**Background**

Many flats have large windows whose outer faces can only be cleaned by leaning out. Their owners want a machine to do that work. We need a window cleaning robot that sprays its own water, with a hand-held remote.

**Goals**
- Clean upright, framed panes, single or double glazed, working from one side only. Wipe up to the frame along its sides.
- Carry 50 ml of water and spray it whichever way the robot is heading.
- Stay on the glass for at least 20 minutes if the mains fails, and sound an alarm.
- Obey the remote from either side of the pane. The remote runs on two AAA cells.
- Last for 200 hours of cleaning. The owner changes the wiping material without tools.

**Constraints**
- Size: at most 330 mm long, 165 mm wide and 110 mm high off the glass.
- Mass: at most 1.3 kg with full water.
- Supply: our standard adapter, 24 V DC and 5 A, with a 5.5 × 2.1 mm barrel plug. Rated power is 80 W in normal wiping.
- Safety: a 4 mm cord, tied indoors, must catch the robot after a fall of 2 m. Take the pull as 500 N.
- Surroundings: damp air, splashes and rooms up to 40 °C.
- Radio interference: within CISPR 14-1.
- Volume: 100,000 a year.
- Cost: at most 35 euros from the factory, with remote and without adapter.

We are a household appliance maker with our own assembly lines, toolroom and plastics shop. Regular suppliers cover sheet metal, castings, machined and formed metal, gears, rubber, textiles, foam, extrusions, springs, motors, batteries and electronics.

**Design reasoning**

## What the pane asks for

The robot may have nothing on the far side of the glass, so magnets are out and suction has to hold it. I budget 1.05 kg dry, or 1.10 kg with water: a weight of 1.10 × 9.81 = 10.8 N.

Three cases size the machine:
- standing on wet glass, with and without mains;
- swinging or driving its own weight across the pane while it wipes;
- falling into the cord with 500 N.

## Grip and wipe with the same cloth

| Choice | Option that loses | Option taken |
|---|---|---|
| Travel | Two belts and a fixed cloth. In 165 mm of width, 20 mm belts leave 125 mm for cloth, and the suction force is split between gripping and wiping | Two turning discs that both grip and wipe |
| Reduction, 90:1 | Three spur stages of about 4.5:1, which run back freely at rest | Worm 30:1, then spur gears 3:1 |
| Fan motor | Brushless, with a dearer driver | Brushed, for the cost aim |
| Spray | Pump, hose and nozzle | Ultrasonic mesh disc on the tank, fed by a wick |

One disc stands while the other turns. The body swings about the standing disc, and the two change roles, so the robot walks in a zigzag. Turned the right way, the wiping disc's drag helps to lift the body.

The discs are 145 mm across at 150 mm centres, which leaves 5 mm between them. They stand 5.9 mm beyond the body's band, so the cloth meets the frame first.

The flat of each pad is backed from 50 to 63.5 mm radius, so I take the seal at 56.5 mm. At 2.8 kPa each pad presses with π × 0.0565² × 2,800 ≈ 28 N. Pads of 160 mm would fit the width limit, but at the same suction they would need about 1.4 N·m to wipe. That is more than the drive below gives at its rating.

## One fan for both discs

A single fan stands above the gap between the discs. Air passes through the cloths, the wheels and windows in the base into a flat duct, and then into the impeller. It leaves upward past the fan motor, which it cools, and out through grilles in the two finger grips.

The impeller's blades end at 32.5 mm radius. At 23,000 rpm they run at 78 m/s, for which ρu² is 7.3 kPa. I expect 2.8 kPa after losses, to be tested.

The upright motor sets the height. Its can ends 86.5 mm above the glass, and the shell's top is at 95 mm.

## Turning a loaded pad

- Wiping at a friction of 0.6, with the backed flat's mean friction radius of 57 mm: 28 × 0.6 × 0.057 = 0.96 N·m, plus about 0.06 for the seal, gives 1.02 N·m.
- Swinging from level, with the other disc's drag and help left out: 10.8 × 0.075 = 0.81 N·m, plus about 0.11 for seal and acceleration, gives 0.92 N·m.
- Available: 0.025 N·m × 90 × 0.51 efficiency = 1.15 N·m, at 6,300 / 90 = 70 rpm. The design peak is 1.6 N·m.

The motor lies flat above the wheel. A small ball bearing takes the worm's thrust of about 28 N at the rating (0.42 N·m at the worm wheel's 15.2 mm radius) and 39 N at peak. Two ribs tie that bearing's pillar to the motor's stops.

The output shaft runs in two sealed 688 bearings. The lower one locates it, and the upper one slides under a wave washer. A gear lid and the base's floor close each train into a greased case outside the air path.

The rear drive is the front one turned half round, so both use the same tools. That serves the cost aim.

## Water in every heading

The tank sits at the front corner, and the spray leaves between the end and the side. A felt wick has an arm in each of three tank corners and its nose on the mesh disc. A ridge on the tinted lid shows the water through the shell, and a foam gasket round it keeps spills from the boards.

## Materials and processes at 100,000 a year

| Pieces | Material | Process |
|---|---|---|
| Base, shell, band, trim, grilles, inner cover, gear lids, fan housing, wheels, cleaning rings, nozzle, remote case, face and cell lid | ABS | Injection moulding |
| Tank and lid, receiver windows | PC | Injection moulding; tank welded |
| Impeller and shroud | PA6-GF30 | Injection moulding, welded |
| Worm | Brass C360 | Turning |
| Worm wheel with pinion | Acetal | Moulding, then hobbing |
| Output gear | PA6 | Injection moulding |
| Wheel shaft | Steel C10C | Cold heading, grinding, plating |
| Wheel hub | Zinc | Die casting |
| Motor plate | Galvanised DX51D | Stamping |
| Wheel seals | EPDM | Pressed in a mould |
| Filler plug, disc ring, keypad | Silicone | Pressed in a mould |
| Wick; gaskets and battery tape | Felt; foam | Die cutting |
| Cloths | Microfibre fabric | Cut and sewn, with a strip of longer pile as a fringe |
| Cell contacts | Stainless 301 | Stamped and bent |
| Boards | FR4 | Etched, placed; the robot's two varnished |

Moulded walls are mostly 1.5 to 2 mm, generally with about one degree of draft. The shell needs side cores for its grips. Its nozzle hole lies askew to them and is drilled. The worm wheel's teeth slant by 8.2 degrees, so they are hobbed after moulding.

Motors, bearings, battery, socket, switch, mesh disc, pins and screws are bought.

## Power, leads and senses

With everything at its rating, fan 54 W, wheels 48, charger 5, disc 1.5 and electronics 2.5 take 111 W of the adapter's 120 W. Its plug fits the 5.5 × 2.1 mm socket. The pack is 14.8 V and 800 mAh. Diodes join it to the adapter's supply, so the changeover needs no software.

Most leads run over the inner cover to plugs on the main board, and none crosses a turning joint. A gyroscope gives the heading, and an accelerometer in the same chip finds level. A motor at its current limit with no swing means the frame, which saves encoders and bumper switches.

One infrared receiver looks up through the shell. The other looks through the glass from the waist between the discs.

## Building it and opening it again

1. Seals, lower bearings, pins, shafts and output gears go into the base.
2. The motors follow, each with its worm and worm wheel in mesh, then upper bearings, gear lids and inner cover.
3. Fan, boards and battery go on top, and the band round the rim.
4. The shell arrives with tank, socket and switch fitted. Its leads have loops long enough to plug in, and six screws from below close it.
5. Wheels go on with one screw each, and the cloth-covered rings snap on.

The owner pulls a ring off by hand. With rings and wheels off, the six screws open the body for service.

## Check against the brief

| Target | Verdict |
|---|---|
| 330 × 165 × 110 mm | Met: 295 × 145 × 95 mm |
| 1.3 kg with water | Met: 1.10 kg budgeted, which leaves 0.2 kg if the pieces come out heavier |
| One side, any glazing | Suction needs nothing behind the glass; grip while swinging to be tested, since the standing pad may need a friction of 10.8 / 28 = 0.39 for the weight alone, and more for the torque. At 0.6 it can't carry 10.8 N and 0.81 N·m together, so the controller always turns the wiping disc the way that lifts, and keeps the body within 30 degrees of level. There the weight offsets all but 0.96 − 0.81 × cos 30° = 0.26 N·m of the wiping drag; with one disc above the other it would offset nothing. The robot crosses the pane by climbing at a slight tilt and descending at the opposite one, also to be tested |
| Wiping to the frame's sides | To be tested: pads stand 5.9 mm proud of the body, but their flat ends 9 mm inside their edge, and the pile has to reach the rest. On an edge rounded at 7.5 mm, 1.5 mm tufts would reach only √(9² − 7.5²) = 5 mm, so the cloth has a fringe of 4.1 mm there, which reaches √(11.6² − 7.5²) = 8.8 mm. How well it wipes is to be tested, and so is its drag, for which the drive has (1.15 − 1.02) / 0.07 = 1.9 N left at its rating |
| 50 ml, any heading | Volume: about 2,150 mm² × 21.3 mm = 46 ml in the tub, less 2 for its cut corner, pegs and tubes, plus 8 under the ridge up to the filler hole, gives 52 ml: met, but by so little that the first tanks are to be measured; wetting to be tested |
| 24 V, 80 W | Met by the controller: 54 for the fan + 22 for the wheels + 4 = 80 W. Wiping takes 21 W of the 22, and charging would add 5 W, so the robot charges only between cleanings. It has to start on a full pack, but a check that stops it otherwise isn't in the design yet and must be added. The fan yields what the wheels take above 22 W, which costs grip: with one wheel at its 24 W rating and the other stalled at 11 W, it falls to 54 − 13 = 41 W and about 2.3 kPa, where a standing pad needs a friction of 10.8 / 23 = 0.47 for the weight, to be tested |
| 20 minutes without mains | 0.64 Ah / 1.6 A = 24 minutes with a pack a fifth worn; grip to be tested; a sounder gives the alarm |
| Remote from either side, two AAA | Cells met; reception to be tested |
| 500 N on the cord | To be tested; shell and base share it |
| 200 hours, 40 °C, damp and splashes, CISPR 14-1 | To be tested; motors are bought suppressed. The supplier has to state the fan motor's brush life at 23,000 rpm; if it is under 200 hours, the brushless motor is needed. The pinion's teeth bend at about 58 N / (7 × 0.8 × 0.31) = 33 MPa at the rating, to be set against warm acetal's fatigue strength |
| Cloth change without tools | To be tested: the rings snap on and off without tools, but the pull-off force has to suit a hand |
| 35 euros | Not costed, so the suppliers' prices have to be summed before release; brushed motors, shared drive tools and no pump or encoders serve it |

Weak spots, of which I accept only the last:
- **Grip without mains.** The controller holds the fan at 22 W, or about 1.5 kPa, so standing needs a friction of 10.8 / 30 = 0.36, against 0.19 on mains. A 500 mAh pack would allow only 1.35 kPa, which needs 0.40, and would miss the 20 minutes once it had lost more than a tenth of its capacity. The 800 mAh pack, a fifth worn, holds 0.64 Ah; 1.6 A for 20 minutes takes 0.53 Ah and leaves a sixth, which it needs because the 18 V fan slows on a pack near empty. One that has lost more than a third misses the 20 minutes. The grip has to be tested on wet glass up to the last minute, and the pack's added cost counted.
- **Shared duct.** A leak at one pad weakens both. When the duct's pressure sensor finds less than three quarters of the set suction, the controller halts the wheels and sounds the alarm. At 2.1 kPa the two pads still press with 42 N, and standing needs a friction of 10.8 / 42 = 0.26. Whether the alarm comes soon enough in a sudden leak is to be tested.
- **Holding at rest.** At a friction of 0.1 the worm does not quite lock, so the shorted motor has to help. It brakes only while it turns, so a loaded wheel may creep. This stays open: the creep has to be worked out from the motor's own friction and measured, and if it is too much, the worm needs a smaller lead angle or the motor a brake.
- **Corners.** A round pad leaves (√2 − 1) × 72.5 = 30 mm between its edge and the corner point.

Open points:
- Holding up release: the tests of grip, both swinging and without mains, of the alarm after a leak, of the cord at 500 N, of creep at rest, and of the cloth's fringe; also the missing check for a full pack, the fan motor's brush life, the pinion's fatigue strength and the sum of the prices.
- To test before rating: the grip that is left at 80 W.

design.py (build123d, millimetres) builds the pieces and their assembly, and ends with product, the parts list, where each made piece names the folder of its shop programs. Its other words: bodies: what moves as one, the first standing still; joins: how the copies of a body hold; joints: a tree, each at 0 in the pose drawn; couples: gears, screws, belts and cables; cables: drawn only; order: each copy with the way it comes from, and how far; show: about six seconds of the product at work; stands: false if it is held, hung or bolted down; mounted: what a wall, door or bench holds; beside: lies by the product; yearly: how many are made in a year; spec: the ratings, loads, sizes and flows of such a product; drives: what moves each axis; tools: tool points with their payload. Part 1 of 3:

FILE: design.py
"""Twin-disc window cleaning robot with water spray, and its remote.

X runs along the body with the nozzle at -X, Z points away from the glass. The rear drive is the front one turned half round.
"""

import math
from functools import cache

from build123d import *


ADD, CUT, KEEP = Mode.ADD, Mode.SUBTRACT, Mode.INTERSECT
WALL, THIN, DRAFT = 2.0, 1.5, 1.0
SHUT_OFF = 3.5  # the lean of an opening along which the halves of a mould shut on each other
BOSS_D, PILOT_D, SCREW_HOLE_D, PILOT_DEPTH = 5.8, 2.3, 3.3, 8.5  # for ST2.9 tapping screws


def polar(r, angle, centre=(0, 0)):
    return centre[0] + r * math.cos(math.radians(angle)), centre[1] + r * math.sin(math.radians(angle))


def both(places):
    """The places, and those that lie opposite them about the fan's axis."""
    return [*places, *((-x, -y) for x, y in places)]


# Pads and wheels
WHEEL_X, PAD_R, PILE = 75.0, 72.5, 4.0
FRONT = (-WHEEL_X, 0)
PAD_EDGE_R, HEM_Z, HEM_SLOPE, TUFT_H, BACKING_H, TUFTS = 7.5, 18.0, 35, 1.5, 1.2, 48
FRINGE_LEAN, FRINGE_H = -40, 4.1  # longer tufts under the rounded edge, which reach the glass close to the frame
FLANGE_T, RING_EYE_R, RING_TEETH = 1.8, 50.0, 24  # the wheel's foot seals on the ring's ledge, and the ring's teeth drive the cloth
WHEEL_R, WHEEL_FOOT_Z, WHEEL_EDGE_Z, WHEEL_TOP_Z = 54.0, PILE + FLANGE_T, 14.5, 16.5
WHEEL_EYE_R, WHEEL_LAND_R, WHEEL_WEB_R, WHEEL_BOSS_D, WHEEL_DECK_T, SPOKES, SPOKE_T = 38.0, 48.5, 24.0, 19.0, 1.8, 6, 2.2
WHEEL_HUB_D, HUB_RIBS, HUB_RIB_R, HUB_RIB_Z = 10.6, 10, 7.5, (10.8, 14.8)  # the zinc hub's ribs press on the ABS with 3 MPa at the peak torque
LUG_W, LUG_Z, LUG_ANGLE, TABS, TAB_W, TAB_BARB = 8.0, 12.5, 20, 6, 5.6, 0.6
COLLAR_R, COLLAR_T = WHEEL_R + 0.2, 1.3
SEAL_R, SEAL_W, SEAL_T, SEAL_LIP_R, SEAL_LIP_T, SEAL_FLEX = 41.0, 2.0, 2.0, 46.5, 0.9, 0.5  # the wheel bends the seal's lip up by SEAL_FLEX

# Base, band and the skirt of the shell; radii are measured from the line between the wheel axes
BASE_Z, BAND_Z, SHELL_Z, LEDGE_Z, TRIM_Z = 20.0, 30.0, 36.0, 43.7, 46.2
FLOOR_Z = BASE_Z + WALL
BASE_R, BASE_DRAFT, LIP_R, BAND_R, SKIRT_R, NECK_R, TRIM_R = 64.6, 7, 63.2, 66.6, 65.4, 62.5, 64.6
NOTCH_W, NOTCH_Z, NOTCH_X = 11.0, 26.0, 121.0
ROPE_EYE, ROPE_HOLE_D, ROPE_Z, SCOOP_W = (129.5, 0), 6.0, 49.0, 13.0  # the 4 mm safety rope goes straight down through shell and base, out at the rear notch, and is tied round the rim
POSTS = both([polar(53, 155, FRONT), polar(55, 250, FRONT), (-17, 54)])  # screws between base and shell
POST_Z, POST_D, POST_BORE = 42.0, 10.0, 6.8

# Shell. A quarter of it, from the tip to the waist: the shoulder's radius and height, and the radius of the top's edge
END_STEP, SIDE_STEP = 15, 15.0  # degrees round the end, then millimetres along the side
SHELL_ROWS = [
    (57.5, 60.2, 53.6), (57.3, 60.8, 53.2), (57.0, 61.6, 52.2), (56.5, 62.4, 50.6), (56.0, 63.3, 49.0), (55.5, 64.1, 47.7),
    (54.8, 64.8, 46.4), (53.4, 65.2, 42.8), (51.6, 65.4, 37.2), (50.0, 65.5, 33.0), (49.0, 65.5, 30.7), (48.7, 65.5, 30.0),
]
TOP_HEIGHTS = [95.0, 94.1, 91.3, 86.5, 81.3, 76.8, 73.5, 71.1, 69.3, 67.9, 66.8]  # on the centre line, every SIDE_STEP from the middle
CROWN_R, WALL_BULGE, SEAM_IN, SEAM_W, SEAM_DEPTH = 1000.0, 1.0, 1.2, 0.7, 0.5
SHELL_GATE = (20.0, 59.7)  # a tab behind the trim takes the gate, so that its scar hangs free inside the base's lip
TRIM_GATE, TRIM_GATE_D = (50.0, 1 - TRIM_R), 1.0  # the scars of the trim's two gates lie in pockets of the ledge
SLOT_Y, SLOT_W, SLOT_X = -21.3, 14.5, (-117.5, -50.0)
SOCKET, SOCKET_Z, SOCKET_DISH_D = (-105.0, 0), 69.7, 15.0
SWITCH, SWITCH_Z, SWITCH_HOLE = (88.0, 0), 71.5, (13.0, 19.2)  # KCD1 rocker's panel cut-out
TOP_EYE, TOP_EYE_Z, FLOOR_EYE, EYE_D, EYE_HOLE_D = (111.0, 0), 68.8, (-2.0, -53.0), 12.0, 8.0  # receiver windows
EYE_FLAT = EYE_D / 2 - 0.4  # a flat on their flange takes the gate
SOUNDER, LAMPS, LAMP_SPACER = (103.0, -28.0), [(106.0, -11.0), (106.0, -17.0)], 15.0

# Grip pockets with the exhaust grilles
GRIP_X, GRIP_Y, GRIP_Z, GRIP_END_Z, GRIP_PEAK_Z, GRIP_DRAFT = 56.5, 54.0, 64.3, 76.5, 97.0, 2
GRIP_CORNERS = (5.0, 7.0, 120.0)  # radii at its floor, its ends and its crown
GRILLE_Y, GRILLE_R, GRILLE_SLOTS, GRILLE_PITCH, GRILLE_SLOT_W = 29.0, 230.0, 19, 5.4, 2.2
OPENING_GROW, OPENING_Y, OPENING_BEVEL = THIN + 0.1, GRILLE_Y - THIN - 0.2, (34.0, 14)  # the hole in the shell that takes the grille's cup; from this x on, its end follows the cup at this angle
GRILLE_EARS, GRILLE_EAR_Z = [(-25.0, -23.5), (25.0, -23.5)], 66.3

# Nozzle and tank
NOZZLE_ANGLE, NOZZLE_TILT, NOZZLE_Z, NOZZLE_D = 225, 15, 43.8, 12.5
HOOD_Z, HOOD_FRONT, HOOD_BACK = 41.0, (66.0, 9.0, 15.0), (54.0, 13.2, 22.0)  # radius, half width and height of the hood's arches
DISC_D, DISC_T, DISC_RING_D, DISC_RING_T, OUTLET_D, OUTLET_DEPTH = 16.0, 0.6, 19.0, 4.0, 12.0, 18.5  # 16 mm mesh disc
OUTLET_TAPER = NOZZLE_TILT + 1  # it leads the ring's spigot in, and lets the mould's pin draw level
TANK_R, TANK_X, TANK_Y, TANK_Z, LID_Z = 49.5, -45.0, -11.5, 37.2, 60.0  # holds 50 ml
TANK_EARS = [(-88.0, -6.5), (-54.0, -6.5)]
TANK_GASKET_W, TANK_GASKET_T, TANK_GASKET_GAP = 3.0, 2.0, 1.4  # round the ridge, under a collar of the shell: it keeps spilt water out
WICK_T, WICK_W, WICK_SLOPE, WICK_PEG_D = 3.0, 5.0, 7.5, 3.0
WICK_FORK, WICK_PEGS, WICK_TIPS = (10, 0), [(18, -14), (29, -40)], [(7, 16), (52, -29), (33, -47)]  # from the disc into the tank, and across; a tip lies in each corner
PLUG_X, PLUG_T, TAB_END_X, PLUG_TAB_W = (-83.0, -48.0), 1.5, -39.5, 7.5
FILLER_X, FILLER_W, VENT_D = (-79.0, -56.0), 8.0, 0.5  # the plug's vent lets air in, and is too fine for water to leave

# Wheel drive: single-start worm on a helical wheel, 30 : 1, then spur gears, 3 : 1; 6300 rpm give 70 rpm
MODULE, GEAR_TEETH, PINION_TEETH = 0.8, 54, 18
WORM_MODULE, WORM_TEETH, WORM_PITCH_D, WORM_L, WORM_BACKLASH = 1.0, 30, 7.0, 14.0, 0.15
HELIX = math.degrees(math.asin(WORM_MODULE / WORM_PITCH_D))  # the worm's lead angle, and the slant of its wheel's teeth
WORM_LEAD, WORM_D, WORM_ROOT_D = math.pi * WORM_MODULE / math.cos(math.radians(HELIX)), WORM_PITCH_D + 2 * WORM_MODULE, WORM_PITCH_D - 2.5 * WORM_MODULE
WORM_WHEEL_R = WORM_TEETH * WORM_LEAD / (2 * math.pi)
IDLER_ANGLE, IDLER_PIN_D, IDLER_PIN_L = 130, 5.0, 22.0
IDLER = polar(MODULE * (GEAR_TEETH + PINION_TEETH) / 2 + 0.1, IDLER_ANGLE, FRONT)  # with room for the nylon gear to swell
MOTOR_X, MOTOR_Y, MOTOR_Z = IDLER[0] + 17.5, IDLER[1] + WORM_WHEEL_R + WORM_PITCH_D / 2, 37.0
MOTOR_D, MOTOR_L, MOTOR_BOSS_D, MOTOR_SHAFT_D, MOTOR_HOLES, PLATE_T, PLATE_W = 27.7, 47.0, 10.0, 2.0, 16.0, 1.0, 24.0  # size 395 can
THRUST_D, THRUST_W, NOSE_D, NOSE_L = 6.0, 3.0, 3.4, 2.8  # a 692 bearing between the worm's nose and a clip takes its thrust both ways
THRUST_X = IDLER[0] - WORM_L / 2 - NOSE_L
THRUST_RIB_Z, THRUST_RIB_R = MOTOR_Z - WORM_D / 2, 2.0  # two ribs brace that bearing's pillar, under the worm and its wheel
WORM_CLIP, FAN_CLIP = (1.5, 4.0, 0.4), (2.3, 6.0, 0.6)  # DIN 6799: groove, outside and thickness
SHAFT_D, BEARING_D, BEARING_W, BEARING_LIP_D = 8.0, 16.0, 5.0, 14.0  # sealed 688 bearings
SHAFT_Z, JOURNAL_Z, LOW_BEARING_Z, HIGH_BEARING_Z = 11.0, 19.0, 21.2, 35.0
COLLAR_Z, SHAFT_COLLAR_H, GEAR_HEX, WHEEL_HEX = LOW_BEARING_Z + BEARING_W, 7.0, 9.0, 6.0
GEAR_Z, GEAR_W, PINION_Z, WORM_WHEEL_W = 26.5, 7.0, 26.0, 6.0
GEAR_GATE = (0, 13.0)  # a pad under the gear's web takes the gate, clear of the bearing and its boss
WAVE_H = 0.8  # the lower bearing alone locates the shaft; the upper one slides in its ribs, under a wave washer

# Gear lid: with the base's floor it makes a closed, greased case for one gear train, outside the suction duct
DOME_Z, ROOF_Z, DOME_R, WORM_CASE_R, LID_EAR_Z = 36.6, 46.0, 25.3, 19.3, 31.0
HUMP_R, HUMP_X = MOTOR_D / 2 + 0.8 + WALL, (MOTOR_X - 6.2, MOTOR_X + 24)  # the motor's rear half, with its vents and tags, stands in the open
LID_SCREWS = [polar(DOME_R + 3.2, 215, FRONT), polar(DOME_R + 3.2, 47, FRONT), (-89.5, MOTOR_Y + 11.6)]

# Inner cover, which closes the suction duct from the air windows to the fan
COVER_CORNERS = both([(-20.5, 46), (-20.5, 35.8), (-33, 22.8), (-49.3, 22.8), (-49.3, 0), (-69, 0), (-100, -31), (-85, -46)])
GASKET_T, GASKET_GAP, DECK_Z = 2.5, 1.7, 31.0
COVER_FOOT_Z, COVER_GATE, COVER_TAB_W = FLOOR_Z + GASKET_GAP, (0.0, 48.5), 9.0  # a tab carries the gate's scar out past the gasket
COVER_SCREWS = both([(-13, 40.2), (-42.6, 4), (-91, -31), (-26, -38)])
AIR_WINDOW_R, AIR_WINDOW_W, AIR_WINDOW_ANGLES, AIR_WINDOW_SPAN = 34.7, 8.6, (262, 316), 36
NIPPLE, SENSOR, SENSOR_H, PORT_D, PORT_L, HOSE_BORE, HOSE_D = (41.0, 14.0), (50.0, 3.0), 3.5, 3.0, 6.0, 2.5, 4.5  # the duct's tap stands beside the main board, the pressure sensor on it

# Fan: 23,000 rpm give 78 m/s at the blades' tips; at 5 l/s the static rise is 3.4 kPa, and 2.8 kPa after the losses in impeller and duct
IMPELLER_R, INLET_R, BLADES, BLADE_T, SHROUD_Z, BLADE_Z, BACK_Z, BACK_T = 33.0, 13.0, 7, 1.3, 32.2, 33.3, 39.6, 1.4
HOUSING_R, HOUSING_Z, FAN_COLLAR_R, FAN_COLLAR_Z, FAN_EAR_Z = 39.0, 48.5, 26.0, 60.0, 38.5
FAN_EAR_R, FAN_EAR_ANGLE = 43.5, 70
INLET_LIP_Z, HUB_Z = SHROUD_Z + 1, (BLADE_Z + 1, BACK_Z + 3)  # a clip keeps the hub against the end of the shaft's flat
FAN_EARS = [polar(FAN_EAR_R, FAN_EAR_ANGLE + 90 * k) for k in range(4)]
FAN_MOTOR_Z, FAN_MOTOR_D, FAN_MOTOR_L, FAN_BOSS_D, FAN_SHAFT_D, FAN_FLAT, FAN_HOLES = 46.5, 35.8, 40.0, 13.0, 3.175, 1.2, 25.0  # size 530 can

# Boards and battery
BOARD_T, BOARD_Z, SIDE_BOARD_Z = 1.6, 48.5, 29.5
BOARD_CORNERS = [(44, -25), (85, -25), (85, -50), (98, -50), (118.5, -33), (118.5, 33), (101, 46), (89, 46), (89, 22), (44, 22)]
BOARD_SCREWS = [(48.5, 17), (106, 22), (114, -11)]  # the first in the inner cover, the others in the base
BOARD_TOP = BOARD_Z + BOARD_T
SIDE_BOARD_X, SIDE_BOARD_Y, SIDE_SCREWS = (-64.0, 11.4), (-60.0, -47.5), [(-59.5, -53.7), (7.4, -53.7)]
HEADERS = {"adapter": (58, 17.1), "battery": (70, 17.5), "switch": (82.5, 17.1), "fan": (50, -10), "side board": (66, -20.5), "front motor": (76.3, -20.5), "rear motor": (87.3, -20.5)}
SIDE_HEADERS = {"main board": (-25, -53.2), "disc": (-51, -53.2)}
BATTERY_X, BATTERY_Y, BATTERY_L, BATTERY_W, TAPE_T = 34.0, 24.7, 52.0, 28.6, 1.0  # four 14500 cells, two by two

# Remote
REMOTE_L, REMOTE_W, REMOTE_H, REMOTE_R = 140.0, 31.0, 15.0, 3.0
FACE_Z, REMOTE_BOARD_Z, KEY_RISE, KEY_STROKE, KEY_WEB = REMOTE_H - THIN, 11.0, 1.2, 0.8, 1.0
KEYS = [((53, 0), 7.5, 13), ((39.5, -6.5), 8, 8), ((39.5, 6.5), 8, 8), ((19, 0), 27, 22), ((-6, -6.5), 8, 8), ((-6, 6.5), 8, 8)]  # place, length, width
ROCKER_R, MIDDLE_KEY_R, BEZEL_W = 7.0, 4.2, 0.8  # the large key is a ring that rocks four ways, round a key of its own
REMOTE_SCREWS, REMOTE_POST_Z, REMOTE_BOARD_X = [(64, -6), (-65, 0)], 7.0, (-12.0, 60.0)
BAY_X, BAY_W, CELL_D, CELL_L, CELL_Z, IR_LED_Y = (-61.0, -13.5), 21.2, 10.3, 44.3, 7.0, 5.0  # two AAA cells
CELL_Y, CELL_GAP, RAIL_Z = CELL_D / 2 + 0.1, (BAY_X[1] - BAY_X[0] - CELL_L) / 2, 4.2
CONTACT_T, CONTACT_W, CONTACT_X, TONGUE_X, TONGUE_W, TONGUE_R, TONGUE_ANGLE = 0.15, 9.3, (-5.1, 6.3), -4.0, 3.4, 0.8, 15
LID_LUGS, LID_LUG_L, LID_LUG_REACH, LID_SLIDE, LID_ROOF = (-51.0, -20.0), 4.0, 0.9, 4.3, 2.8  # the cells' lid slides toward the end to come off
CELL_WIRES = [(-9.5, 1.8), (-9.5, -1.8)]
REMOTE_TURN = 52
REMOTE_AT = Pos(-82, -137) * Rot(0, 0, REMOTE_TURN)

# The nozzle's frame: on the hood's face, its z along the spray
NOZZLE_FRAME = Pos(*FRONT, 0) * Rot(0, 0, NOZZLE_ANGLE) * Pos(SKIRT_R - 0.4, 0, NOZZLE_Z) * Rot(0, 90 + NOZZLE_TILT, 0)
# The wick's frame: on the back of the disc, its x down into the tank
WICK_FRAME = Pos((NOZZLE_FRAME * Pos(0, 0, (DISC_RING_T - DISC_T) / 2 - OUTLET_DEPTH)).position) * Rot(0, 0, NOZZLE_ANGLE - 180) * Rot(0, WICK_SLOPE, 0)


# Outlines


def stadium(r):
    with BuildSketch() as s:
        SlotCenterToCenter(2 * WHEEL_X, 2 * r)
    return s.sketch


def rect(x0, x1, y0, y1, r=0.0):
    with BuildSketch() as s:
        with Locations(((x0 + x1) / 2, (y0 + y1) / 2)):
            RectangleRounded(abs(x1 - x0), abs(y1 - y0), r) if r else Rectangle(abs(x1 - x0), abs(y1 - y0))
    return s.sketch


def oblong(span, y, width, inset=0.0):
    with BuildSketch() as s:
        with Locations((sum(span) / 2, y)):
            SlotOverall(span[1] - span[0] - 2 * inset, width - 2 * inset)
    return s.sketch


def hexagon(across_flats):
    with BuildSketch() as s:
        RegularPolygon(across_flats / 2, 6, major_radius=False)
    return s.sketch


def rounded(corners, r, inset=0.0):
    with BuildSketch() as s:
        Polygon(*corners, align=None)
        fillet(s.vertices(), r)
        if inset:
            offset(amount=-inset)
    return s.sketch


def gear_outline(teeth, thinning, phase=0.0, module=MODULE, helix=0.0):
    """Involute teeth of 20 degrees, each thinner by its share of the backlash; the first points along phase."""
    slant = math.cos(math.radians(helix))
    pitch = module * teeth / 2 / slant
    base, root, tip = pitch * math.cos(math.atan(math.tan(math.radians(20)) / slant)), pitch - 1.25 * module, pitch + module
    unrolled = lambda r: math.tan(a := math.acos(min(base / r, 1))) - a
    half = lambda r: math.degrees(math.pi / (2 * teeth) - thinning / (2 * pitch) + unrolled(pitch) - unrolled(r))
    flank = [max(base, root), pitch, tip]
    with BuildSketch() as s:
        with BuildLine():
            for middle in (phase + 360 * k / teeth for k in range(teeth)):
                for side in (-1, 1):
                    ThreePointArc(*(polar(r, middle + side * half(r)) for r in flank))
                    if base > root:
                        Line(polar(root, middle + side * half(root)), polar(base, middle + side * half(base)))
                Line(polar(tip, middle - half(tip)), polar(tip, middle + half(tip)))
                Line(polar(root, middle + half(root)), polar(root, middle + 360 / teeth - half(root)))
        make_face()
    return s.sketch


# Features


def drafted(outline, z0, z1, draft=DRAFT):
    """Prisms that have the outline at z0 and narrow toward z1."""
    rise = Vector(0, 0, abs(z1 - z0))
    solids = [Solid.extrude(face, rise) for face in outline.faces()]
    if draft:
        solids = [s.draft([f for f in s.faces() if abs(f.normal_at().Z) < 0.5], Plane.XY, draft) for s in solids]
    return Part([(s if z1 > z0 else s.mirror(Plane.XY)).moved(Pos(0, 0, z0)) for s in solids])


def prism(outline, z0, z1, mode=ADD, draft=DRAFT):
    add(drafted(outline, z0, z1, draft), mode=mode)


def post(places, d, z0, z1, mode=ADD, draft=DRAFT):
    """Round bosses or cored holes, d across at z0 and narrower toward z1."""
    high = abs(z1 - z0)
    with Locations(*(Pos(x, y, (z0 + z1) / 2) * Rot(180 * (z1 < z0), 0, 0) for x, y in places)):
        if draft:
            Cone(d / 2, d / 2 - high * math.tan(math.radians(draft)), high, mode=mode)
        else:
            Cylinder(d / 2, high, mode=mode)


def hole(places, d, z0, z1, lead_in=0.0):
    """Straight holes or seats from z0 to z1, with a chamfer at z0."""
    post(places, d, z0, z1, CUT, 0)
    if lead_in:
        post(places, d + 2 * lead_in, z0, z0 + math.copysign(lead_in, z1 - z0), CUT, 45)


def screw_boss(places, root, top, depth=PILOT_DEPTH):
    """Bosses for ST2.9 screws, with their pilot holes."""
    post(places, BOSS_D + 2 * abs(top - root) * math.tan(math.radians(0.6)), root, top, draft=0.6)
    post(places, PILOT_D + 0.1, top, top - math.copysign(depth, top - root), CUT, 0.55)
    post(places, PILOT_D + 0.9, top, top - math.copysign(0.5, top - root), CUT, 45)


def roots(part, z):
    """The edges along which walls and bosses stand on the level face at z."""
    return [edge for face in part.faces().filter_by(Plane.XY) if abs(face.center().Z - z) < 0.01 for wire in face.inner_wires() for edge in wire.edges()]


def turned(*corners, mode=ADD):
    """A section of (radius, z) corners, turned about Z."""
    with BuildSketch(Plane.XZ) as s:
        Polygon(*corners, align=None)
    revolve(s.sketch.faces(), Axis.Z, mode=mode)


def along_x(d, x0, x1, mode=ADD):
    """A cylinder on the front motor's axis."""
    with Locations(((x0 + x1) / 2, MOTOR_Y, MOTOR_Z)):
        Cylinder(d / 2, abs(x1 - x0), rotation=(0, 90, 0), mode=mode)


def motor_slot(d, x0, x1, z):
    """The room that a cylinder on the front motor's axis takes on its way in from the height z."""
    with BuildPart() as p:
        along_x(d, x0, x1)
        prism(rect(x0, x1, MOTOR_Y - d / 2, MOTOR_Y + d / 2), MOTOR_Z, z, draft=0)
    return p.part


O = [(0, 0)]


# The shell's skin


def top_height(x, y):
    k, share = divmod(abs(x) / SIDE_STEP, 1)
    return TOP_HEIGHTS[int(k)] * (1 - share) + TOP_HEIGHTS[int(k) + 1] * share - y * y / (2 * CROWN_R)


@cache
def under_top(rise=0.0):
    """All that lies below the crowned top, lifted by rise."""
    last = len(TOP_HEIGHTS) - 1
    grid = [[(k * SIDE_STEP, y, TOP_HEIGHTS[abs(k)] + rise - y * y / (2 * CROWN_R)) for y in (-70, 0, 70)] for k in range(-last, last + 1)]
    return Solid.extrude(Face.make_surface_from_array_of_points(grid, tol=0.01, max_deg=3), (0, 0, -80))


def station(k, r):
    """The point at radius r of row k."""
    turn = 90 // END_STEP
    return polar(r, k * END_STEP, (WHEEL_X, 0)) if k <= turn else (WHEEL_X - (k - turn) * SIDE_STEP, r)


def quarter(points):
    """A curve from the tip to the waist through one (radius, z) of each row."""
    through = [Vector(*station(k, r), z) for k, (r, z) in enumerate(points)]
    ways = [Vector(0, points[0][0] * math.radians(END_STEP), 0), Vector(-SIDE_STEP, 0, 0)]
    return Edge.make_spline(through, ways, parameters=list(range(len(through))), scale=False)


def all_round(shape):
    """A quarter with its three mirror images."""
    half = [shape, shape.mirror(Plane.YZ)]
    return [*half, *(s.mirror(Plane.XZ) for s in half)]


def shell_section(k, inset):
    """(radius, z) of row k: the neck, the leaning wall, the shoulder and the hollow bevel, which runs out above the top."""
    r, z, edge = SHELL_ROWS[k]
    rise = top_height(*station(k, edge)) - z
    bevel = [(r + (edge - r) * f, z + rise * (0.15 * f + 0.85 * f * f)) for f in (0.4, 0.75, 1 + 2 / rise)]
    line = [Vector(*q) for q in [(NECK_R + 0.1, LEDGE_Z - 4), (NECK_R, TRIM_Z), ((NECK_R + r) / 2 + WALL_BULGE, (TRIM_Z + z) / 2), (r, z), *bevel]]
    normals = [Vector(a.Y - b.Y, b.X - a.X).normalized() for a, b in zip(line, line[1:])]
    mitres = [Vector(-1, 0), *((a + b) / (1 + a.dot(b)) for a, b in zip(normals, normals[1:])), Vector(1 / normals[-1].X, 0)]
    points = [tuple(q + m * inset)[:2] for q, m in zip(line, mitres)]
    return [*points, (points[-1][0] - 2, TOP_HEIGHTS[0] + 10)]


@cache
def skin(inset=0.0):
    """The shell's outer body; with an inset, the room inside it, open below."""
    rings = [quarter(points) for points in zip(*(shell_section(k, inset) for k in range(len(SHELL_ROWS))))]
    bands = [face for a, b in ((0, 2), (1, 4), (3, 7), (6, 8)) for face in all_round(Shell.make_loft([Wire([r]) for r in rings[a:b]]).face())]
    upper = Solid(Shell([*bands, *(Face(Wire(all_round(rings[k]))) for k in (0, -1))])).fix()
    with BuildPart() as p:
        for r, half_width, high in (HOOD_FRONT, HOOD_BACK):
            with BuildSketch(Plane((*polar(r, NOZZLE_ANGLE, FRONT), HOOD_Z), x_dir=(0, 0, -1), z_dir=(*polar(1, NOZZLE_ANGLE), 0))):
                Ellipse(high - 1.2 * inset, half_width - 1.1 * inset)
        loft(ruled=True)
        add(upper)
        prism(stadium(BAND_R + 2), SHELL_Z - 20, LEDGE_Z - inset, draft=0)
        prism(stadium(SKIRT_R - inset), SHELL_Z - inset / 2, TOP_HEIGHTS[0] + 5, KEEP, 2)
        add(under_top(-inset), mode=KEEP)
    return p.part


def arch(grow):
    """The outline of the grip pocket, wider by grow, at the mouth of its side core."""
    with BuildSketch() as s:
        Polygon((-GRIP_X, GRIP_Z), (GRIP_X, GRIP_Z), (GRIP_X, GRIP_END_Z), (0, GRIP_PEAK_Z), (-GRIP_X, GRIP_END_Z), align=None)
        for z, r in zip((GRIP_Z, GRIP_END_Z, GRIP_PEAK_Z), GRIP_CORNERS):
            fillet([v for v in s.vertices() if abs(v.Y - z) < 0.01], r)
        offset(amount=grow + 40 * math.tan(math.radians(GRIP_DRAFT)))
    return s.sketch


def sunk_in_side(outline, end):
    """From outside the shell's -Y side to the distance end from the middle."""
    return drafted(outline, GRIP_Y + 40, end, GRIP_DRAFT).rotate(Axis.X, 90)


def grip(grow, depth):
    """The pocket, to depth behind the grille's curved face."""
    with BuildPart() as p:
        add(sunk_in_side(arch(grow), 15))
        with Locations((0, -GRILLE_Y - GRILLE_R, GRIP_Z)):
            Cylinder(GRILLE_R + depth, 80, mode=KEEP)
        fillet(p.faces().sort_by(Axis.Y)[-1].edges(), THIN / 2)
    return p.part


def shell_dishes(grow=0.0):
    """The flat seats of the socket, the switch and the receiver window, and the scoop of the rope's eye, as they are sunk into the top."""
    (x, y), (long, wide) = SWITCH, SWITCH_HOLE
    with BuildPart() as p:
        post([SOCKET], SOCKET_DISH_D + 2 * grow, SOCKET_Z - grow, SOCKET_Z + 6, draft=-5)
        post([TOP_EYE], EYE_D + 0.4 + 2 * grow, TOP_EYE_Z - grow, TOP_EYE_Z + 6, draft=-3)
        prism(rect(x - long / 2 - 2 - grow, x + long / 2 + 2 + grow, y - wide / 2 - 2 - grow, y + wide / 2 + 2 + grow, 1.5 + grow), SWITCH_Z + 6, SWITCH_Z - grow, draft=3)
        prism(oblong((ROPE_EYE[0] - SCOOP_W / 2, ROPE_EYE[0] + 25), 0, SCOOP_W, -grow), SWITCH_Z, ROPE_Z - grow, draft=2)
    return p.part


def shell_outside():
    """The skin with its seam, its seats and the holes in its top."""
    with BuildPart() as seam:
        for inset, mode in ((SEAM_IN, ADD), (SEAM_IN + SEAM_W, CUT)):
            prism(Face(Wire(all_round(quarter([(row[2] - inset, 0) for row in SHELL_ROWS])))), SHELL_Z, TOP_HEIGHTS[0] + 5, mode, 0)
        add(under_top(-SEAM_DEPTH), mode=CUT)
    with BuildPart() as p:
        add(skin())
        add([seam.part, shell_dishes()], mode=CUT)
        add(shell_holes(), mode=CUT)
        post(both([TRIM_GATE]), TRIM_GATE_D + 0.9, LEDGE_Z, LEDGE_Z - 0.6, CUT, 3)
    return p.part


def shell_holes():
    (x, y), (long, wide) = SWITCH, SWITCH_HOLE
    with BuildPart() as p:
        post([SOCKET], 8.2, SOCKET_Z + 1, SOCKET_Z - 3, draft=0)  # M8 x 0.75 collar of the 5.5 x 2.1 socket
        post([TOP_EYE], EYE_HOLE_D, TOP_EYE_Z + 1, TOP_EYE_Z - 3, draft=0)
        prism(rect(x - long / 2, x + long / 2, y - wide / 2, y + wide / 2), SWITCH_Z + 1, SWITCH_Z - 3, draft=0)
        post([SOUNDER, *(polar(3.5, 60 * k, SOUNDER) for k in range(6))], 1.6, 80, 67, draft=0)
        post(LAMPS, 3.5, 80, 67, draft=0)
        post([ROPE_EYE], ROPE_HOLE_D, ROPE_Z, ROPE_Z - 3, draft=0)
        post([ROPE_EYE], ROPE_HOLE_D + 3.6, ROPE_Z + 1, ROPE_Z - 0.8, draft=45)
    return p.part


def tank_slot():
    """The window in the top that the lid's ridge fills, and the bore of the collar under it."""
    return drafted(oblong(SLOT_X, SLOT_Y, SLOT_W, -0.25), LID_Z, TOP_HEIGHTS[0], 0.7)


def grille_opening(outline):
    """The room of the side core that makes the hole for a grille's cup; its corners are bevelled to clear the collar."""
    x, angle = OPENING_BEVEL
    with BuildPart() as p:
        add(sunk_in_side(outline, OPENING_Y))
        for side in (-1, 1):
            split(bisect_by=Plane((side * x, -OPENING_Y, 0), z_dir=(*polar(1, 90 - side * angle), 0)), keep=Keep.BOTTOM)
    return p.part


def shell_room():
    """The room inside the shell, less the bosses and the backs of the seats."""
    with BuildPart() as fittings:
        prism(rect(SLOT_X[0] - 6, SLOT_X[1] + 6, SLOT_Y - SLOT_W, SLOT_Y + SLOT_W), LID_Z, TOP_HEIGHTS[0], draft=0)
        add(under_top(0.05 - WALL), mode=CUT)
        prism(oblong(SLOT_X, SLOT_Y, SLOT_W, -2.05), TOP_HEIGHTS[0], LID_Z + THIN + TANK_GASKET_GAP, draft=0.6)  # the collar that bears on the tank's gasket, its root rounded into the top
        fillet([edge for face in fittings.faces() for wire in face.inner_wires() for edge in wire.edges()], 0.6 * WALL)
        add(shell_dishes(WALL))
        x, y = SHELL_GATE
        prism(rect(x - 3, x + 3, y - 1.3, y + 1.3), SHELL_Z + 18, SHELL_Z, draft=0.6)
        for x, y in both(GRILLE_EARS):  # gussets that carry a hand's squeeze on the grille
            prism(rect(x - 0.8, x + 0.8, y, y - math.copysign(11, y)), TOP_HEIGHTS[0], GRILLE_EAR_Z + 5, draft=0.6)
        for places, z, deep in ((POSTS, POST_Z, 9.5), (both(GRILLE_EARS), GRILLE_EAR_Z, 20), (TANK_EARS, LID_Z + THIN, PILOT_DEPTH)):
            screw_boss(places, TOP_HEIGHTS[0], z, deep)
    with BuildPart() as p:
        add(skin(WALL))
        fillet(p.faces().sort_by(Axis.Z)[-1].edges(), WALL / 2)
        add(fittings.part, mode=CUT)
    return p.part


def make_shell():
    with BuildPart() as p:
        add(shell_outside())
        add(shell_room(), mode=CUT)
        add(tank_slot(), mode=CUT)
        opening = grille_opening(arch(OPENING_GROW))
        with PolarLocations(0, 2):
            add(opening, mode=CUT)
        with Locations(NOZZLE_FRAME):
            hole(O, NOZZLE_D + 0.1, 4, -9)
    return p.part


def grille_slots():
    """The exhaust slots, each as tall as the arch allows."""
    slope, radius = (GRIP_PEAK_Z - GRIP_END_Z) / GRIP_X, GRIP_CORNERS[2]
    crown = GRIP_PEAK_Z - radius * slope * slope / 2
    with BuildSketch(Plane.XZ) as s:
        for x in (GRILLE_PITCH * (k - GRILLE_SLOTS // 2) for k in range(GRILLE_SLOTS)):
            arch = crown - x * x / (2 * radius) if abs(x) < radius * slope else GRIP_PEAK_Z - slope * abs(x)
            low, high = GRIP_Z + 2.8, arch - 2.4
            with Locations((x, (low + high) / 2)):
                SlotOverall(high - low, GRILLE_SLOT_W, rotation=90)
    return s.sketch


def grille_back():
    """The cup's outside, with the two ears by which it is screwed to the shell."""
    with BuildPart() as p:
        add(grip(THIN, THIN))
        for x, y in GRILLE_EARS:
            add(drafted(rect(x - 3.7, x + 3.7, GRILLE_EAR_Z - 2.2, GRILLE_EAR_Z + 0.06), GRILLE_Y + 1, -y - 3.7, 0.6).rotate(Axis.X, 90))
    return p.part


def make_grille():
    with BuildPart() as p:
        add(grille_back())
        add(skin(), mode=KEEP)
        add(grip(0, 0), mode=CUT)
        extrude(grille_slots(), GRIP_Y - 12, mode=CUT)
        hole(GRILLE_EARS, SCREW_HOLE_D, GRILLE_EAR_Z + 1, GRIP_Z - 2)
    return p.part


def make_trim():
    with BuildPart() as p:
        prism(stadium(TRIM_R), LEDGE_Z, TRIM_Z, draft=8)
        prism(stadium(NECK_R + 0.15), LEDGE_Z, TRIM_Z, CUT, 0)
        with Locations(Pos(*FRONT) * Rot(0, 0, NOZZLE_ANGLE)):
            prism(rect(50, 70, -10.5, 10.5), LEDGE_Z, TRIM_Z, CUT, 0)  # the gap for the hood
    return p.part


def make_band():
    middle, inner = (BAND_Z + SHELL_Z) / 2, LIP_R + 0.2
    with BuildPart() as p:
        with BuildSketch(Plane.YZ.offset(WHEEL_X)) as section:
            with BuildLine():
                ThreePointArc((SKIRT_R + 0.2, BAND_Z), (BAND_R, middle), (SKIRT_R + 0.2, SHELL_Z))
                Polyline((SKIRT_R + 0.2, SHELL_Z), (inner + 0.1, SHELL_Z), (inner, middle), (inner + 0.3, BAND_Z), (SKIRT_R + 0.2, BAND_Z))
            make_face()
        face = section.sketch.face()
        extrude(face, 2 * WHEEL_X, dir=(-1, 0, 0))
        revolve(face, Axis((WHEEL_X, 0, 0), (0, 0, -1)), 180)
        add(p.part.rotate(Axis.Z, 180))
    return p.part


# Tank and nozzle


def tank_outline(inset=0.0):
    with BuildSketch() as s:
        with Locations(FRONT):
            Circle(TANK_R)
        add(rect(-WHEEL_X, TANK_X, -TANK_R, 0))
        add(rect(-2 * WHEEL_X, TANK_X, -2 * TANK_R, TANK_Y), mode=KEEP)
        fillet([v for v in s.vertices() if abs(v.X + WHEEL_X) > 1], 4)
        if inset:
            offset(amount=-inset)
    return s.sketch


def tank_body(inset=0.0):
    """The tub, with its corner cut square to the nozzle."""
    corner = 1.5 * THIN - inset
    with BuildPart() as behind_outlet:
        post([FRONT], 4 * TANK_R, LID_Z, TANK_Z + inset, draft=0)
        split(bisect_by=Plane(NOZZLE_FRAME).offset(-OUTLET_DEPTH - inset), keep=Keep.BOTTOM)
        fillet(behind_outlet.edges().filter_by(GeomType.LINE).sort_by(Axis.Z)[0], corner)
    with BuildPart() as p:
        prism(tank_outline(inset), LID_Z, TANK_Z + inset)
        fillet(p.faces().sort_by(Axis.Z)[0].edges(), corner)
        add(behind_outlet.part, mode=KEEP)
    return p.part


def wick_pegs():
    """Where the middles of the wick's two holes lie in the tank."""
    return [tuple((WICK_FRAME * Pos(*at)).position) for at in WICK_PEGS]


def make_tank():
    with BuildPart() as p:
        add(tank_body())
        add(tank_body(THIN), mode=CUT)
        for x, y, z in wick_pegs():  # the sloping wick lies on the rims of two tubes
            rim = z - WICK_T / 2 - 0.45
            post([(x, y)], WICK_PEG_D + 3.6, TANK_Z + THIN, rim)
            post([(x, y)], WICK_PEG_D + 1, rim, TANK_Z + THIN, CUT)
        with Locations(NOZZLE_FRAME):
            post(O, OUTLET_D, -OUTLET_DEPTH - THIN, -OUTLET_DEPTH, CUT, -OUTLET_TAPER)
    return p.part


def make_wick():
    """Its nose lies against the disc and an arm reaches into each corner of the tank, so that the disc is wet whichever way the robot hangs."""
    (hub, peg), (near, *far) = WICK_PEGS, WICK_TIPS
    with BuildPart() as p:
        with BuildSketch() as s:
            add(rect(0, WICK_FORK[0], -WICK_W / 2, WICK_W / 2))
            for start, end in ((WICK_FORK, near), (WICK_FORK, hub), (hub, far[0]), (hub, peg), (peg, far[1])):
                SlotCenterPoint(((start[0] + end[0]) / 2, (start[1] + end[1]) / 2), end, WICK_W)
            with Locations(*WICK_PEGS):
                Circle(WICK_PEG_D / 2 + 3.5)
                Circle(WICK_PEG_D / 2, mode=CUT)
        extrude(amount=WICK_T)
    return p.part


def make_tank_gasket():
    with BuildPart() as p:
        prism(oblong(SLOT_X, SLOT_Y, SLOT_W, -TANK_GASKET_W), 0, TANK_GASKET_T, draft=0)
        prism(oblong(SLOT_X, SLOT_Y, SLOT_W), 0, TANK_GASKET_T, CUT, 0)
    return p.part


def ridge(inset=0.0):
    """The lid's ridge, which fills the slot in the shell's top and shows the water."""
    with BuildPart() as p:
        prism(oblong(SLOT_X, SLOT_Y, SLOT_W, inset), LID_Z + (-2 if inset else 0.5), TOP_HEIGHTS[0], draft=0.7)
        add(under_top(-inset), mode=KEEP)
    return p.part


def make_tank_lid():
    with BuildPart() as hollow:
        add(ridge(THIN + 0.2))
        fillet(hollow.faces().sort_by(Axis.Z)[-1].edges(), THIN / 2)
        prism(tank_outline(THIN + 1.2), LID_Z - 0.5, TOP_HEIGHTS[0], KEEP, 0)
    with BuildPart() as p:
        prism(tank_outline(), LID_Z, LID_Z + THIN, draft=0)
        prism(oblong(SLOT_X, SLOT_Y, SLOT_W, -TANK_GASKET_W), LID_Z, LID_Z + THIN, draft=0)  # the gasket's seat
        add(ridge())
        fillet(roots(p.part, LID_Z + THIN), THIN / 2)
        for x, y in TANK_EARS:
            prism(rect(x - 4, x + 4, TANK_Y - 3, y + 4, 3), LID_Z, LID_Z + THIN, draft=0)
        prism(tank_outline(THIN + 0.1), LID_Z, LID_Z - 1.2, draft=0)  # the tongue that locates it for welding; the rib that melts is not drawn
        prism(tank_outline(THIN + 1.1), LID_Z, LID_Z - 1.2, CUT, 0)
        for x, y, z in wick_pegs():  # pegs that pin the wick
            post([(x, y)], WICK_PEG_D + 0.55, LID_Z, z - WICK_T / 2 - 1, draft=0.6)
        fillet([e for e in roots(p.part, LID_Z) if e.is_closed], THIN / 2)
        add(hollow.part, mode=CUT)
        prism(oblong(FILLER_X, SLOT_Y, FILLER_W), LID_Z, TOP_HEIGHTS[0], CUT, 0)
        hole(TANK_EARS, SCREW_HOLE_D, LID_Z, LID_Z + THIN)
    return p.part


def make_filler_plug():
    with BuildPart() as stopper:
        prism(oblong(FILLER_X, SLOT_Y, FILLER_W, -0.8), LID_Z, TOP_HEIGHTS[0], draft=0)  # a bead that catches under the lid
        add(under_top(-THIN - 0.3), mode=KEEP)
        add(under_top(-THIN - 1.7), mode=CUT)
        prism(oblong(FILLER_X, SLOT_Y, FILLER_W, -0.35), LID_Z, TOP_HEIGHTS[0], draft=0)
        prism(oblong(FILLER_X, SLOT_Y, FILLER_W, 1.4), LID_Z, TOP_HEIGHTS[0], CUT, 0)
        add(under_top(-4.5), mode=CUT)
    with BuildPart() as crease:  # where the tab bends as it is lifted
        prism(rect(PLUG_X[1], PLUG_X[1] + 1, SLOT_Y - SLOT_W / 2, SLOT_Y + SLOT_W / 2), LID_Z, TOP_HEIGHTS[0], draft=0)
        add(under_top(PLUG_T - 0.5), mode=CUT)
    with BuildPart() as p:
        prism(oblong(PLUG_X, SLOT_Y, SLOT_W - 0.4), LID_Z, TOP_HEIGHTS[0], draft=0)
        prism(oblong((PLUG_X[1] - 10, TAB_END_X), SLOT_Y, PLUG_TAB_W), LID_Z, TOP_HEIGHTS[0], draft=0)
        add(under_top(), mode=CUT)
        add(stopper.part)
        add(under_top(PLUG_T), mode=KEEP)
        add(crease.part, mode=CUT)
        hole([(sum(FILLER_X) / 2, SLOT_Y)], VENT_D, TOP_HEIGHTS[0], LID_Z)
    return p.part


NOZZLE_BACK, BARB_Z = DISC_RING_T - OUTLET_DEPTH - 0.4, -2.7  # along the spray, from the hood's face; the nozzle squeezes the ring on to the disc


def make_nozzle():
    r = NOZZLE_D / 2
    with BuildPart() as p:
        turned((2.2, NOZZLE_BACK), (r - 0.6, NOZZLE_BACK), (r - 0.2, NOZZLE_BACK + 0.6), (r, BARB_Z), (r - 0.08, 4), (r - 0.95, 4), (r - 1.3, -6),
               (r - 1.5, NOZZLE_BACK + 2), (3.6, NOZZLE_BACK + 2), (3.5, NOZZLE_BACK + 5), (2.6, NOZZLE_BACK + 5))
        with BuildSketch(Plane.YZ):  # two catches behind the hood's face
            for side in (-1, 1):
                Polygon(*[(side * y, z) for y, z in ((r - 0.6, BARB_Z), (r - 0.6, BARB_Z - 2.5), (r - 0.1, BARB_Z - 2.5), (r + 0.4, BARB_Z - 0.3), (r + 0.4, BARB_Z))][::side], align=None)
        extrude(amount=1, both=True)
        add(drafted(stadium(SKIRT_R), SHELL_Z, LID_Z + 10, 2).moved(NOZZLE_FRAME.inverse()), mode=KEEP)
    return p.part


def lead_slot():
    return drafted(rect(-1.1, 1.1, 3, DISC_RING_D / 2 + 1), DISC_RING_T, DISC_RING_T / 2 + 0.2, 0)


def make_disc_ring():
    """It holds the disc in a groove, and its barbed spigot plugs the tank's outlet."""
    r, middle, neck = DISC_RING_D / 2, DISC_RING_T / 2, OUTLET_D / 2 + 0.3
    with BuildPart() as p:
        turned((4.8, -THIN - 1.5), (neck - 0.5, -THIN - 1.5), (neck + 0.3, -THIN - 0.3), (neck, -THIN), (neck + THIN * math.tan(math.radians(OUTLET_TAPER)), 0), (r - 0.5, 0), (r, 0.5), (r, DISC_RING_T),
               (4.5, DISC_RING_T), (4.5, middle + 0.2), (DISC_D / 2 - 0.2, middle + 0.2), (DISC_D / 2 - 0.2, middle - 0.2), (4.8, middle - 0.2))
        add(lead_slot(), mode=CUT)
    return p.part


def make_receiver_window():
    with BuildPart() as p:
        turned((0, 1.2), (EYE_D / 2 - 0.3, 1.2), (EYE_D / 2, 0.9), (EYE_D / 2, 0), (EYE_HOLE_D / 2 - 0.05, 0), (EYE_HOLE_D / 2 - 0.05, -1.5), (EYE_HOLE_D / 2 - 0.3, -1.8),
               (EYE_HOLE_D / 2 - 1.2, -1.8), (EYE_HOLE_D / 2 - 1.3, 0), (0, 0))
        split(bisect_by=Plane.YZ.offset(EYE_FLAT), keep=Keep.BOTTOM)
    return p.part


# Base, gear lids and inner cover


def cover_outline(inset=0.0):
    with BuildSketch() as s:
        Polygon(*COVER_CORNERS, align=None)
        with Locations(*both([FRONT])):
            Circle(DOME_R + 1.3, mode=CUT)
        fillet(s.vertices(), 4.5)
        if inset:
            offset(amount=-inset)
    return s.sketch


def end_notch(grow=0.0):
    return rect(-WHEEL_X - BAND_R - 5, grow - NOTCH_X, -NOTCH_W / 2 - grow, NOTCH_W / 2 + grow, 1.5 + grow)


def air_windows():
    """They lie between the gear lid and the wheel's seal."""
    with BuildSketch() as s:
        for start in AIR_WINDOW_ANGLES:
            SlotArc(Edge.make_three_point_arc(*(polar(AIR_WINDOW_R, start + AIR_WINDOW_SPAN * k / 2, FRONT) for k in range(3))), AIR_WINDOW_W)
    return s.sketch


def gear_well(inset):
    with BuildSketch() as s:
        for centre, r in ((FRONT, DOME_R), (IDLER, WORM_CASE_R)):
            with Locations(centre):
                Circle(r - inset)
    return s.sketch


def thrust_pillar(inset=0.0):
    return rect(THRUST_X - THRUST_W - THIN + inset, THRUST_X + THIN - inset, MOTOR_Y - THRUST_D / 2 - THIN + inset, MOTOR_Y + THRUST_D / 2 + THIN - inset, 1)


def bearing_seat(mouth, floor):
    """A wide seat with eight ribs that take up the moulding's scatter."""
    way = math.copysign(1, floor - mouth)
    post([FRONT], BEARING_D + 0.4, mouth, floor, CUT, 0.6)
    post([FRONT], BEARING_D + 1.2, mouth, mouth + 0.45 * way, CUT, 45)
    # A toolmaker leaves the ribs 0.15 proud; here they stand 0.04 proud, as crushed
    post([polar(BEARING_D / 2 + 0.56, 45 * k, FRONT) for k in range(8)], 1.2, floor, mouth + 0.8 * way, draft=0)


def thrust_trough():
    """The room for grease under the worm."""
    return rect(THRUST_X - 1, MOTOR_X, MOTOR_Y - THRUST_D / 2, MOTOR_Y + THRUST_D / 2)


def thrust_ribs():
    """Two ribs that lead the worm's thrust from its bearing to the motor's front stops; they are rounded into the pillar and the floor."""
    top, reach = THRUST_RIB_Z + THRUST_RIB_R, THRUST_D / 2 + THIN
    with BuildPart() as p:
        prism(rect(THRUST_X, MOTOR_X - PLATE_T - 2.4, MOTOR_Y - reach, MOTOR_Y + reach), FLOOR_Z, top, draft=0.6)
        prism(thrust_trough(), top, FLOOR_Z, CUT, 0.6)
        relief = Plane.XZ.offset(-MOTOR_Y) * rect(THRUST_X + THIN - 0.3, MOTOR_X, THRUST_RIB_Z, ROOF_Z, THRUST_RIB_R)
        extrude(relief, THRUST_D, both=True, mode=CUT)
        prism(rect(THRUST_X - WALL, MOTOR_X, MOTOR_Y - reach - WALL, MOTOR_Y + reach + WALL), FLOOR_Z, FLOOR_Z - 0.5, draft=0)
        fillet(roots(p.part, FLOOR_Z), THIN / 2)
    return p.part

def drive_seats():
    """What stands on the base's floor for one wheel drive."""
    saddle, ribs = HUMP_X[1] - WALL / 2, thrust_ribs()
    with BuildPart() as p:
        # the rim that centres the gear lid on the bearing and keeps the grease in, and the bosses for the bearing and the idler's pin
        prism(gear_well(WALL + 0.06), FLOOR_Z, FLOOR_Z + 2.5, draft=3)
        prism(gear_well(WALL + 1.3), FLOOR_Z + 2.5, FLOOR_Z, CUT)
        post([FRONT], BEARING_D + 2 * WALL, FLOOR_Z, COLLAR_Z)
        post([IDLER], IDLER_PIN_D + 4, FLOOR_Z, PINION_Z - 0.2)
        # the motor's cradles, the middle one of which closes the lid's arch from below, and its end stops
        for x, reach, high in ((MOTOR_X + 6, 12, 28), (saddle, MOTOR_D / 2 - 0.2, 30), (MOTOR_X + MOTOR_L - 7, 12, 28)):
            prism(rect(x - 0.8, x + 0.8, MOTOR_Y - reach, MOTOR_Y + reach), FLOOR_Z, high)
        along_x(MOTOR_D, MOTOR_X, MOTOR_X + MOTOR_L, CUT)
        prism(rect(MOTOR_X + MOTOR_L + 0.2, MOTOR_X + MOTOR_L + 2.2, MOTOR_Y - 7, MOTOR_Y + 7), FLOOR_Z, 28, draft=0.6)
        for side in (-1, 1):
            prism(rect(MOTOR_X - PLATE_T - 3, MOTOR_X - PLATE_T, MOTOR_Y + 4 * side, MOTOR_Y + 6 * side), FLOOR_Z, 30, draft=0.6)
        prism(thrust_trough(), THRUST_RIB_Z + THRUST_RIB_R, FLOOR_Z, CUT, 0.6)
        add(ribs)
        # the pillar of the worm's bearing, with a shoulder on each side of it
        prism(thrust_pillar(), FLOOR_Z, MOTOR_Z + 2, draft=0.6)
        add(motor_slot(THRUST_D + 0.04, THRUST_X - THRUST_W - 0.03, THRUST_X + 0.03, ROOF_Z), mode=CUT)
        add(motor_slot(THRUST_D - 1.3, THRUST_X - THRUST_W - WALL, THRUST_X + WALL, ROOF_Z), mode=CUT)
    return p.part


def make_base():
    with BuildPart() as outside:
        prism(stadium(BASE_R), BAND_Z, BASE_Z, draft=BASE_DRAFT)
        fillet(outside.faces().sort_by(Axis.Z)[0].edges(), 2.5)
        prism(stadium(LIP_R), BAND_Z, SHELL_Z + 1)
        post(both([FRONT]), 2 * SEAL_R, BASE_Z, BASE_Z - SEAL_T, draft=0)  # the spigots of the wheels' seals
        post(both([FRONT]), 2 * (SEAL_R - THIN), BASE_Z - SEAL_T, BASE_Z, CUT)
    with BuildPart() as room:
        prism(stadium(LIP_R - 1.6), SHELL_Z + 1, FLOOR_Z)
        fillet(room.faces().sort_by(Axis.Z)[0].edges(), 1)
        with PolarLocations(0, 2):
            prism(end_notch(WALL), BASE_Z, NOTCH_Z + WALL, CUT)
    with BuildPart() as rib:  # the gasket lies round it, and it locates the inner cover
        prism(cover_outline(WALL + 0.2), FLOOR_Z, FLOOR_Z + 4)
        prism(cover_outline(WALL + 1.4), FLOOR_Z + 4, FLOOR_Z, CUT)
    seats = drive_seats()
    with BuildPart() as p:
        add(outside.part)
        add(room.part, mode=CUT)
        add(rib.part)
        with PolarLocations(0, 2):
            prism(end_notch(), BASE_Z, NOTCH_Z, CUT)
            prism(air_windows(), BASE_Z, FLOOR_Z, CUT, 0)
            add(seats)
            prism(thrust_pillar(THIN + 0.1), BASE_Z, MOTOR_Z - THRUST_D / 2 - WALL, CUT, 0.6)
            screw_boss(LID_SCREWS, FLOOR_Z, LID_EAR_Z - WALL, 8)
            hole([IDLER], IDLER_PIN_D + 0.04, PINION_Z - 0.2, FLOOR_Z - 0.5, 0.4)
            bearing_seat(COLLAR_Z, LOW_BEARING_Z)
            hole([FRONT], BEARING_LIP_D, BASE_Z, FLOOR_Z)
        # the rope's tube, tied to the end wall by a web
        post([ROPE_EYE], ROPE_HOLE_D + 2 * WALL + 0.4, NOTCH_Z + WALL, ROPE_Z - WALL - 0.1, draft=0.6)
        prism(rect(ROPE_EYE[0], WHEEL_X + LIP_R - 0.8, -1.5, 1.5), NOTCH_Z + WALL, SHELL_Z)
        post([ROPE_EYE], ROPE_HOLE_D + 0.45, NOTCH_Z, ROPE_Z, CUT, 0.6)
        post([ROPE_EYE], ROPE_HOLE_D + 2, NOTCH_Z, NOTCH_Z + 1, CUT, 45)
        screw_boss(COVER_SCREWS, FLOOR_Z, DECK_Z - WALL, 8)
        screw_boss(BOARD_SCREWS[1:], FLOOR_Z, BOARD_Z, 20)
        screw_boss(SIDE_SCREWS, FLOOR_Z, SIDE_BOARD_Z)
        post([(-34, -53.7)], 3, FLOOR_Z, SIDE_BOARD_Z)  # a rest under its headers
        # hollow posts for the shell's screws, each with a cup for the shell's boss
        post(POSTS, POST_D, FLOOR_Z, POST_Z + 1, draft=0.6)
        post(POSTS, POST_BORE, BASE_Z, POST_Z - WALL, CUT, 0.6)
        hole(POSTS, BOSS_D + 0.3, POST_Z + 1, POST_Z, 0.4)
        hole(POSTS, SCREW_HOLE_D, POST_Z, POST_Z - WALL)
        hole([FLOOR_EYE], EYE_HOLE_D, BASE_Z, FLOOR_Z)
        for x in (BATTERY_X + 10, BATTERY_X + BATTERY_L - 10):  # the battery overhangs the cover on these
            prism(rect(x - 0.8, x + 0.8, 48.5, 53), FLOOR_Z, DECK_Z + TAPE_T + 0.4)
    return p.part


def lid_body(inset=0.0):
    """The gear lid's outer body; with an inset, the room under it."""
    corner = 1.5 * WALL - inset
    with BuildSketch() as worm_plan:
        with Locations(IDLER):
            Circle(WORM_CASE_R - inset)
        add(rect(THRUST_X - THRUST_W - 4.2 + inset, MOTOR_X, MOTOR_Y - 14 + inset, MOTOR_Y + 8.4 - inset, 5 - inset))
    with BuildPart() as hump:
        prism(rect(HUMP_X[0] + inset, HUMP_X[1] - inset, MOTOR_Y - HUMP_R + inset, MOTOR_Y + HUMP_R - inset), FLOOR_Z, MOTOR_Z + HUMP_R - inset, draft=0.7)
        fillet(hump.faces().sort_by(Axis.Z)[-1].edges().filter_by(Axis.X), HUMP_R - 3.5 - inset)
        fillet([edge for edge in hump.faces().sort_by(Axis.X)[0].edges() if edge.center().Z > FLOOR_Z + 1], corner)
        split(bisect_by=Plane((HUMP_X[1] - inset, 0, FLOOR_Z), z_dir=(math.cos(math.radians(SHUT_OFF)), 0, math.sin(math.radians(SHUT_OFF)))), keep=Keep.BOTTOM)
    with BuildPart() as dome:
        post([FRONT], 2 * (DOME_R - inset), FLOOR_Z, DOME_Z - inset)
        fillet(dome.faces().sort_by(Axis.Z)[-1].edges(), corner)
    with BuildPart() as p:
        prism(worm_plan.sketch, FLOOR_Z, ROOF_Z - inset)
        fillet(p.faces().sort_by(Axis.Z)[-1].edges(), corner)
        add([dome.part, hump.part])
    return p.part


def lid_arch():
    """The opening in the hump's end, which holds the motor down on its cradles."""
    with BuildPart() as p:
        along_x(MOTOR_D, HUMP_X[1] - 5, HUMP_X[1] + 1)
        prism(rect(HUMP_X[1] - 5, HUMP_X[1] + 1, MOTOR_Y - MOTOR_D / 2 - 0.27, MOTOR_Y + MOTOR_D / 2 + 0.27), FLOOR_Z, MOTOR_Z + 1)
    return p.part


def make_gear_lid():
    seat, hub = HIGH_BEARING_Z + BEARING_W + WAVE_H, MOTOR_Z + WORM_WHEEL_W / 2 + 0.3
    with BuildPart() as p:
        add(lid_body())
        post(LID_SCREWS, BOSS_D + 2 * THIN + 0.4, FLOOR_Z, LID_EAR_Z)  # ears that slip over the base's bosses
        post([FRONT], BEARING_D + 2 * WALL, DOME_Z, seat + 2.5)
        add([lid_body(WALL), lid_arch()], mode=CUT)
        post(LID_SCREWS, BOSS_D + 0.45, FLOOR_Z, LID_EAR_Z - WALL, CUT)
        hole(LID_SCREWS, SCREW_HOLE_D, LID_EAR_Z, LID_EAR_Z - WALL)
        bearing_seat(DOME_Z - WALL, seat)
        post([FRONT], BEARING_D - 4, seat, seat + 0.8, CUT, 10)
        post([IDLER], IDLER_PIN_D + 4, ROOF_Z - WALL, hub)
        hole([IDLER], IDLER_PIN_D + 0.04, hub, FLOOR_Z - 0.3 + IDLER_PIN_L, 0.6)
        prism(rect(THRUST_X - THRUST_W + 0.5, THRUST_X - 0.5, MOTOR_Y - 2, MOTOR_Y + 2), ROOF_Z - WALL, MOTOR_Z + THRUST_D / 2)  # keeps the worm's bearing in its pillar
        post([polar(20, 250, FRONT)], 4, DOME_Z, TANK_Z)  # at the front the tank rests here, and at the rear the main board's wing on the next
        post([(-95, 38)], 3, ROOF_Z, BOARD_Z)
    return p.part


def make_duct_gasket():
    with BuildPart() as p:
        prism(cover_outline(-0.9), 0, GASKET_T, draft=0)
        prism(cover_outline(WALL + 0.15), 0, GASKET_T, CUT, 0)
    return p.part


def cover_body(inset=0.0):
    """The inner cover's outer body; with an inset, the room under it."""
    with BuildPart() as p:
        prism(cover_outline(inset), COVER_FOOT_Z, DECK_Z - inset)
        fillet(p.faces().sort_by(Axis.Z)[-1].edges(), 1.5 * WALL - inset)
    return p.part


HOSE_Z = BOARD_TOP + SENSOR_H + 0.5  # both ends of the sensor's hose
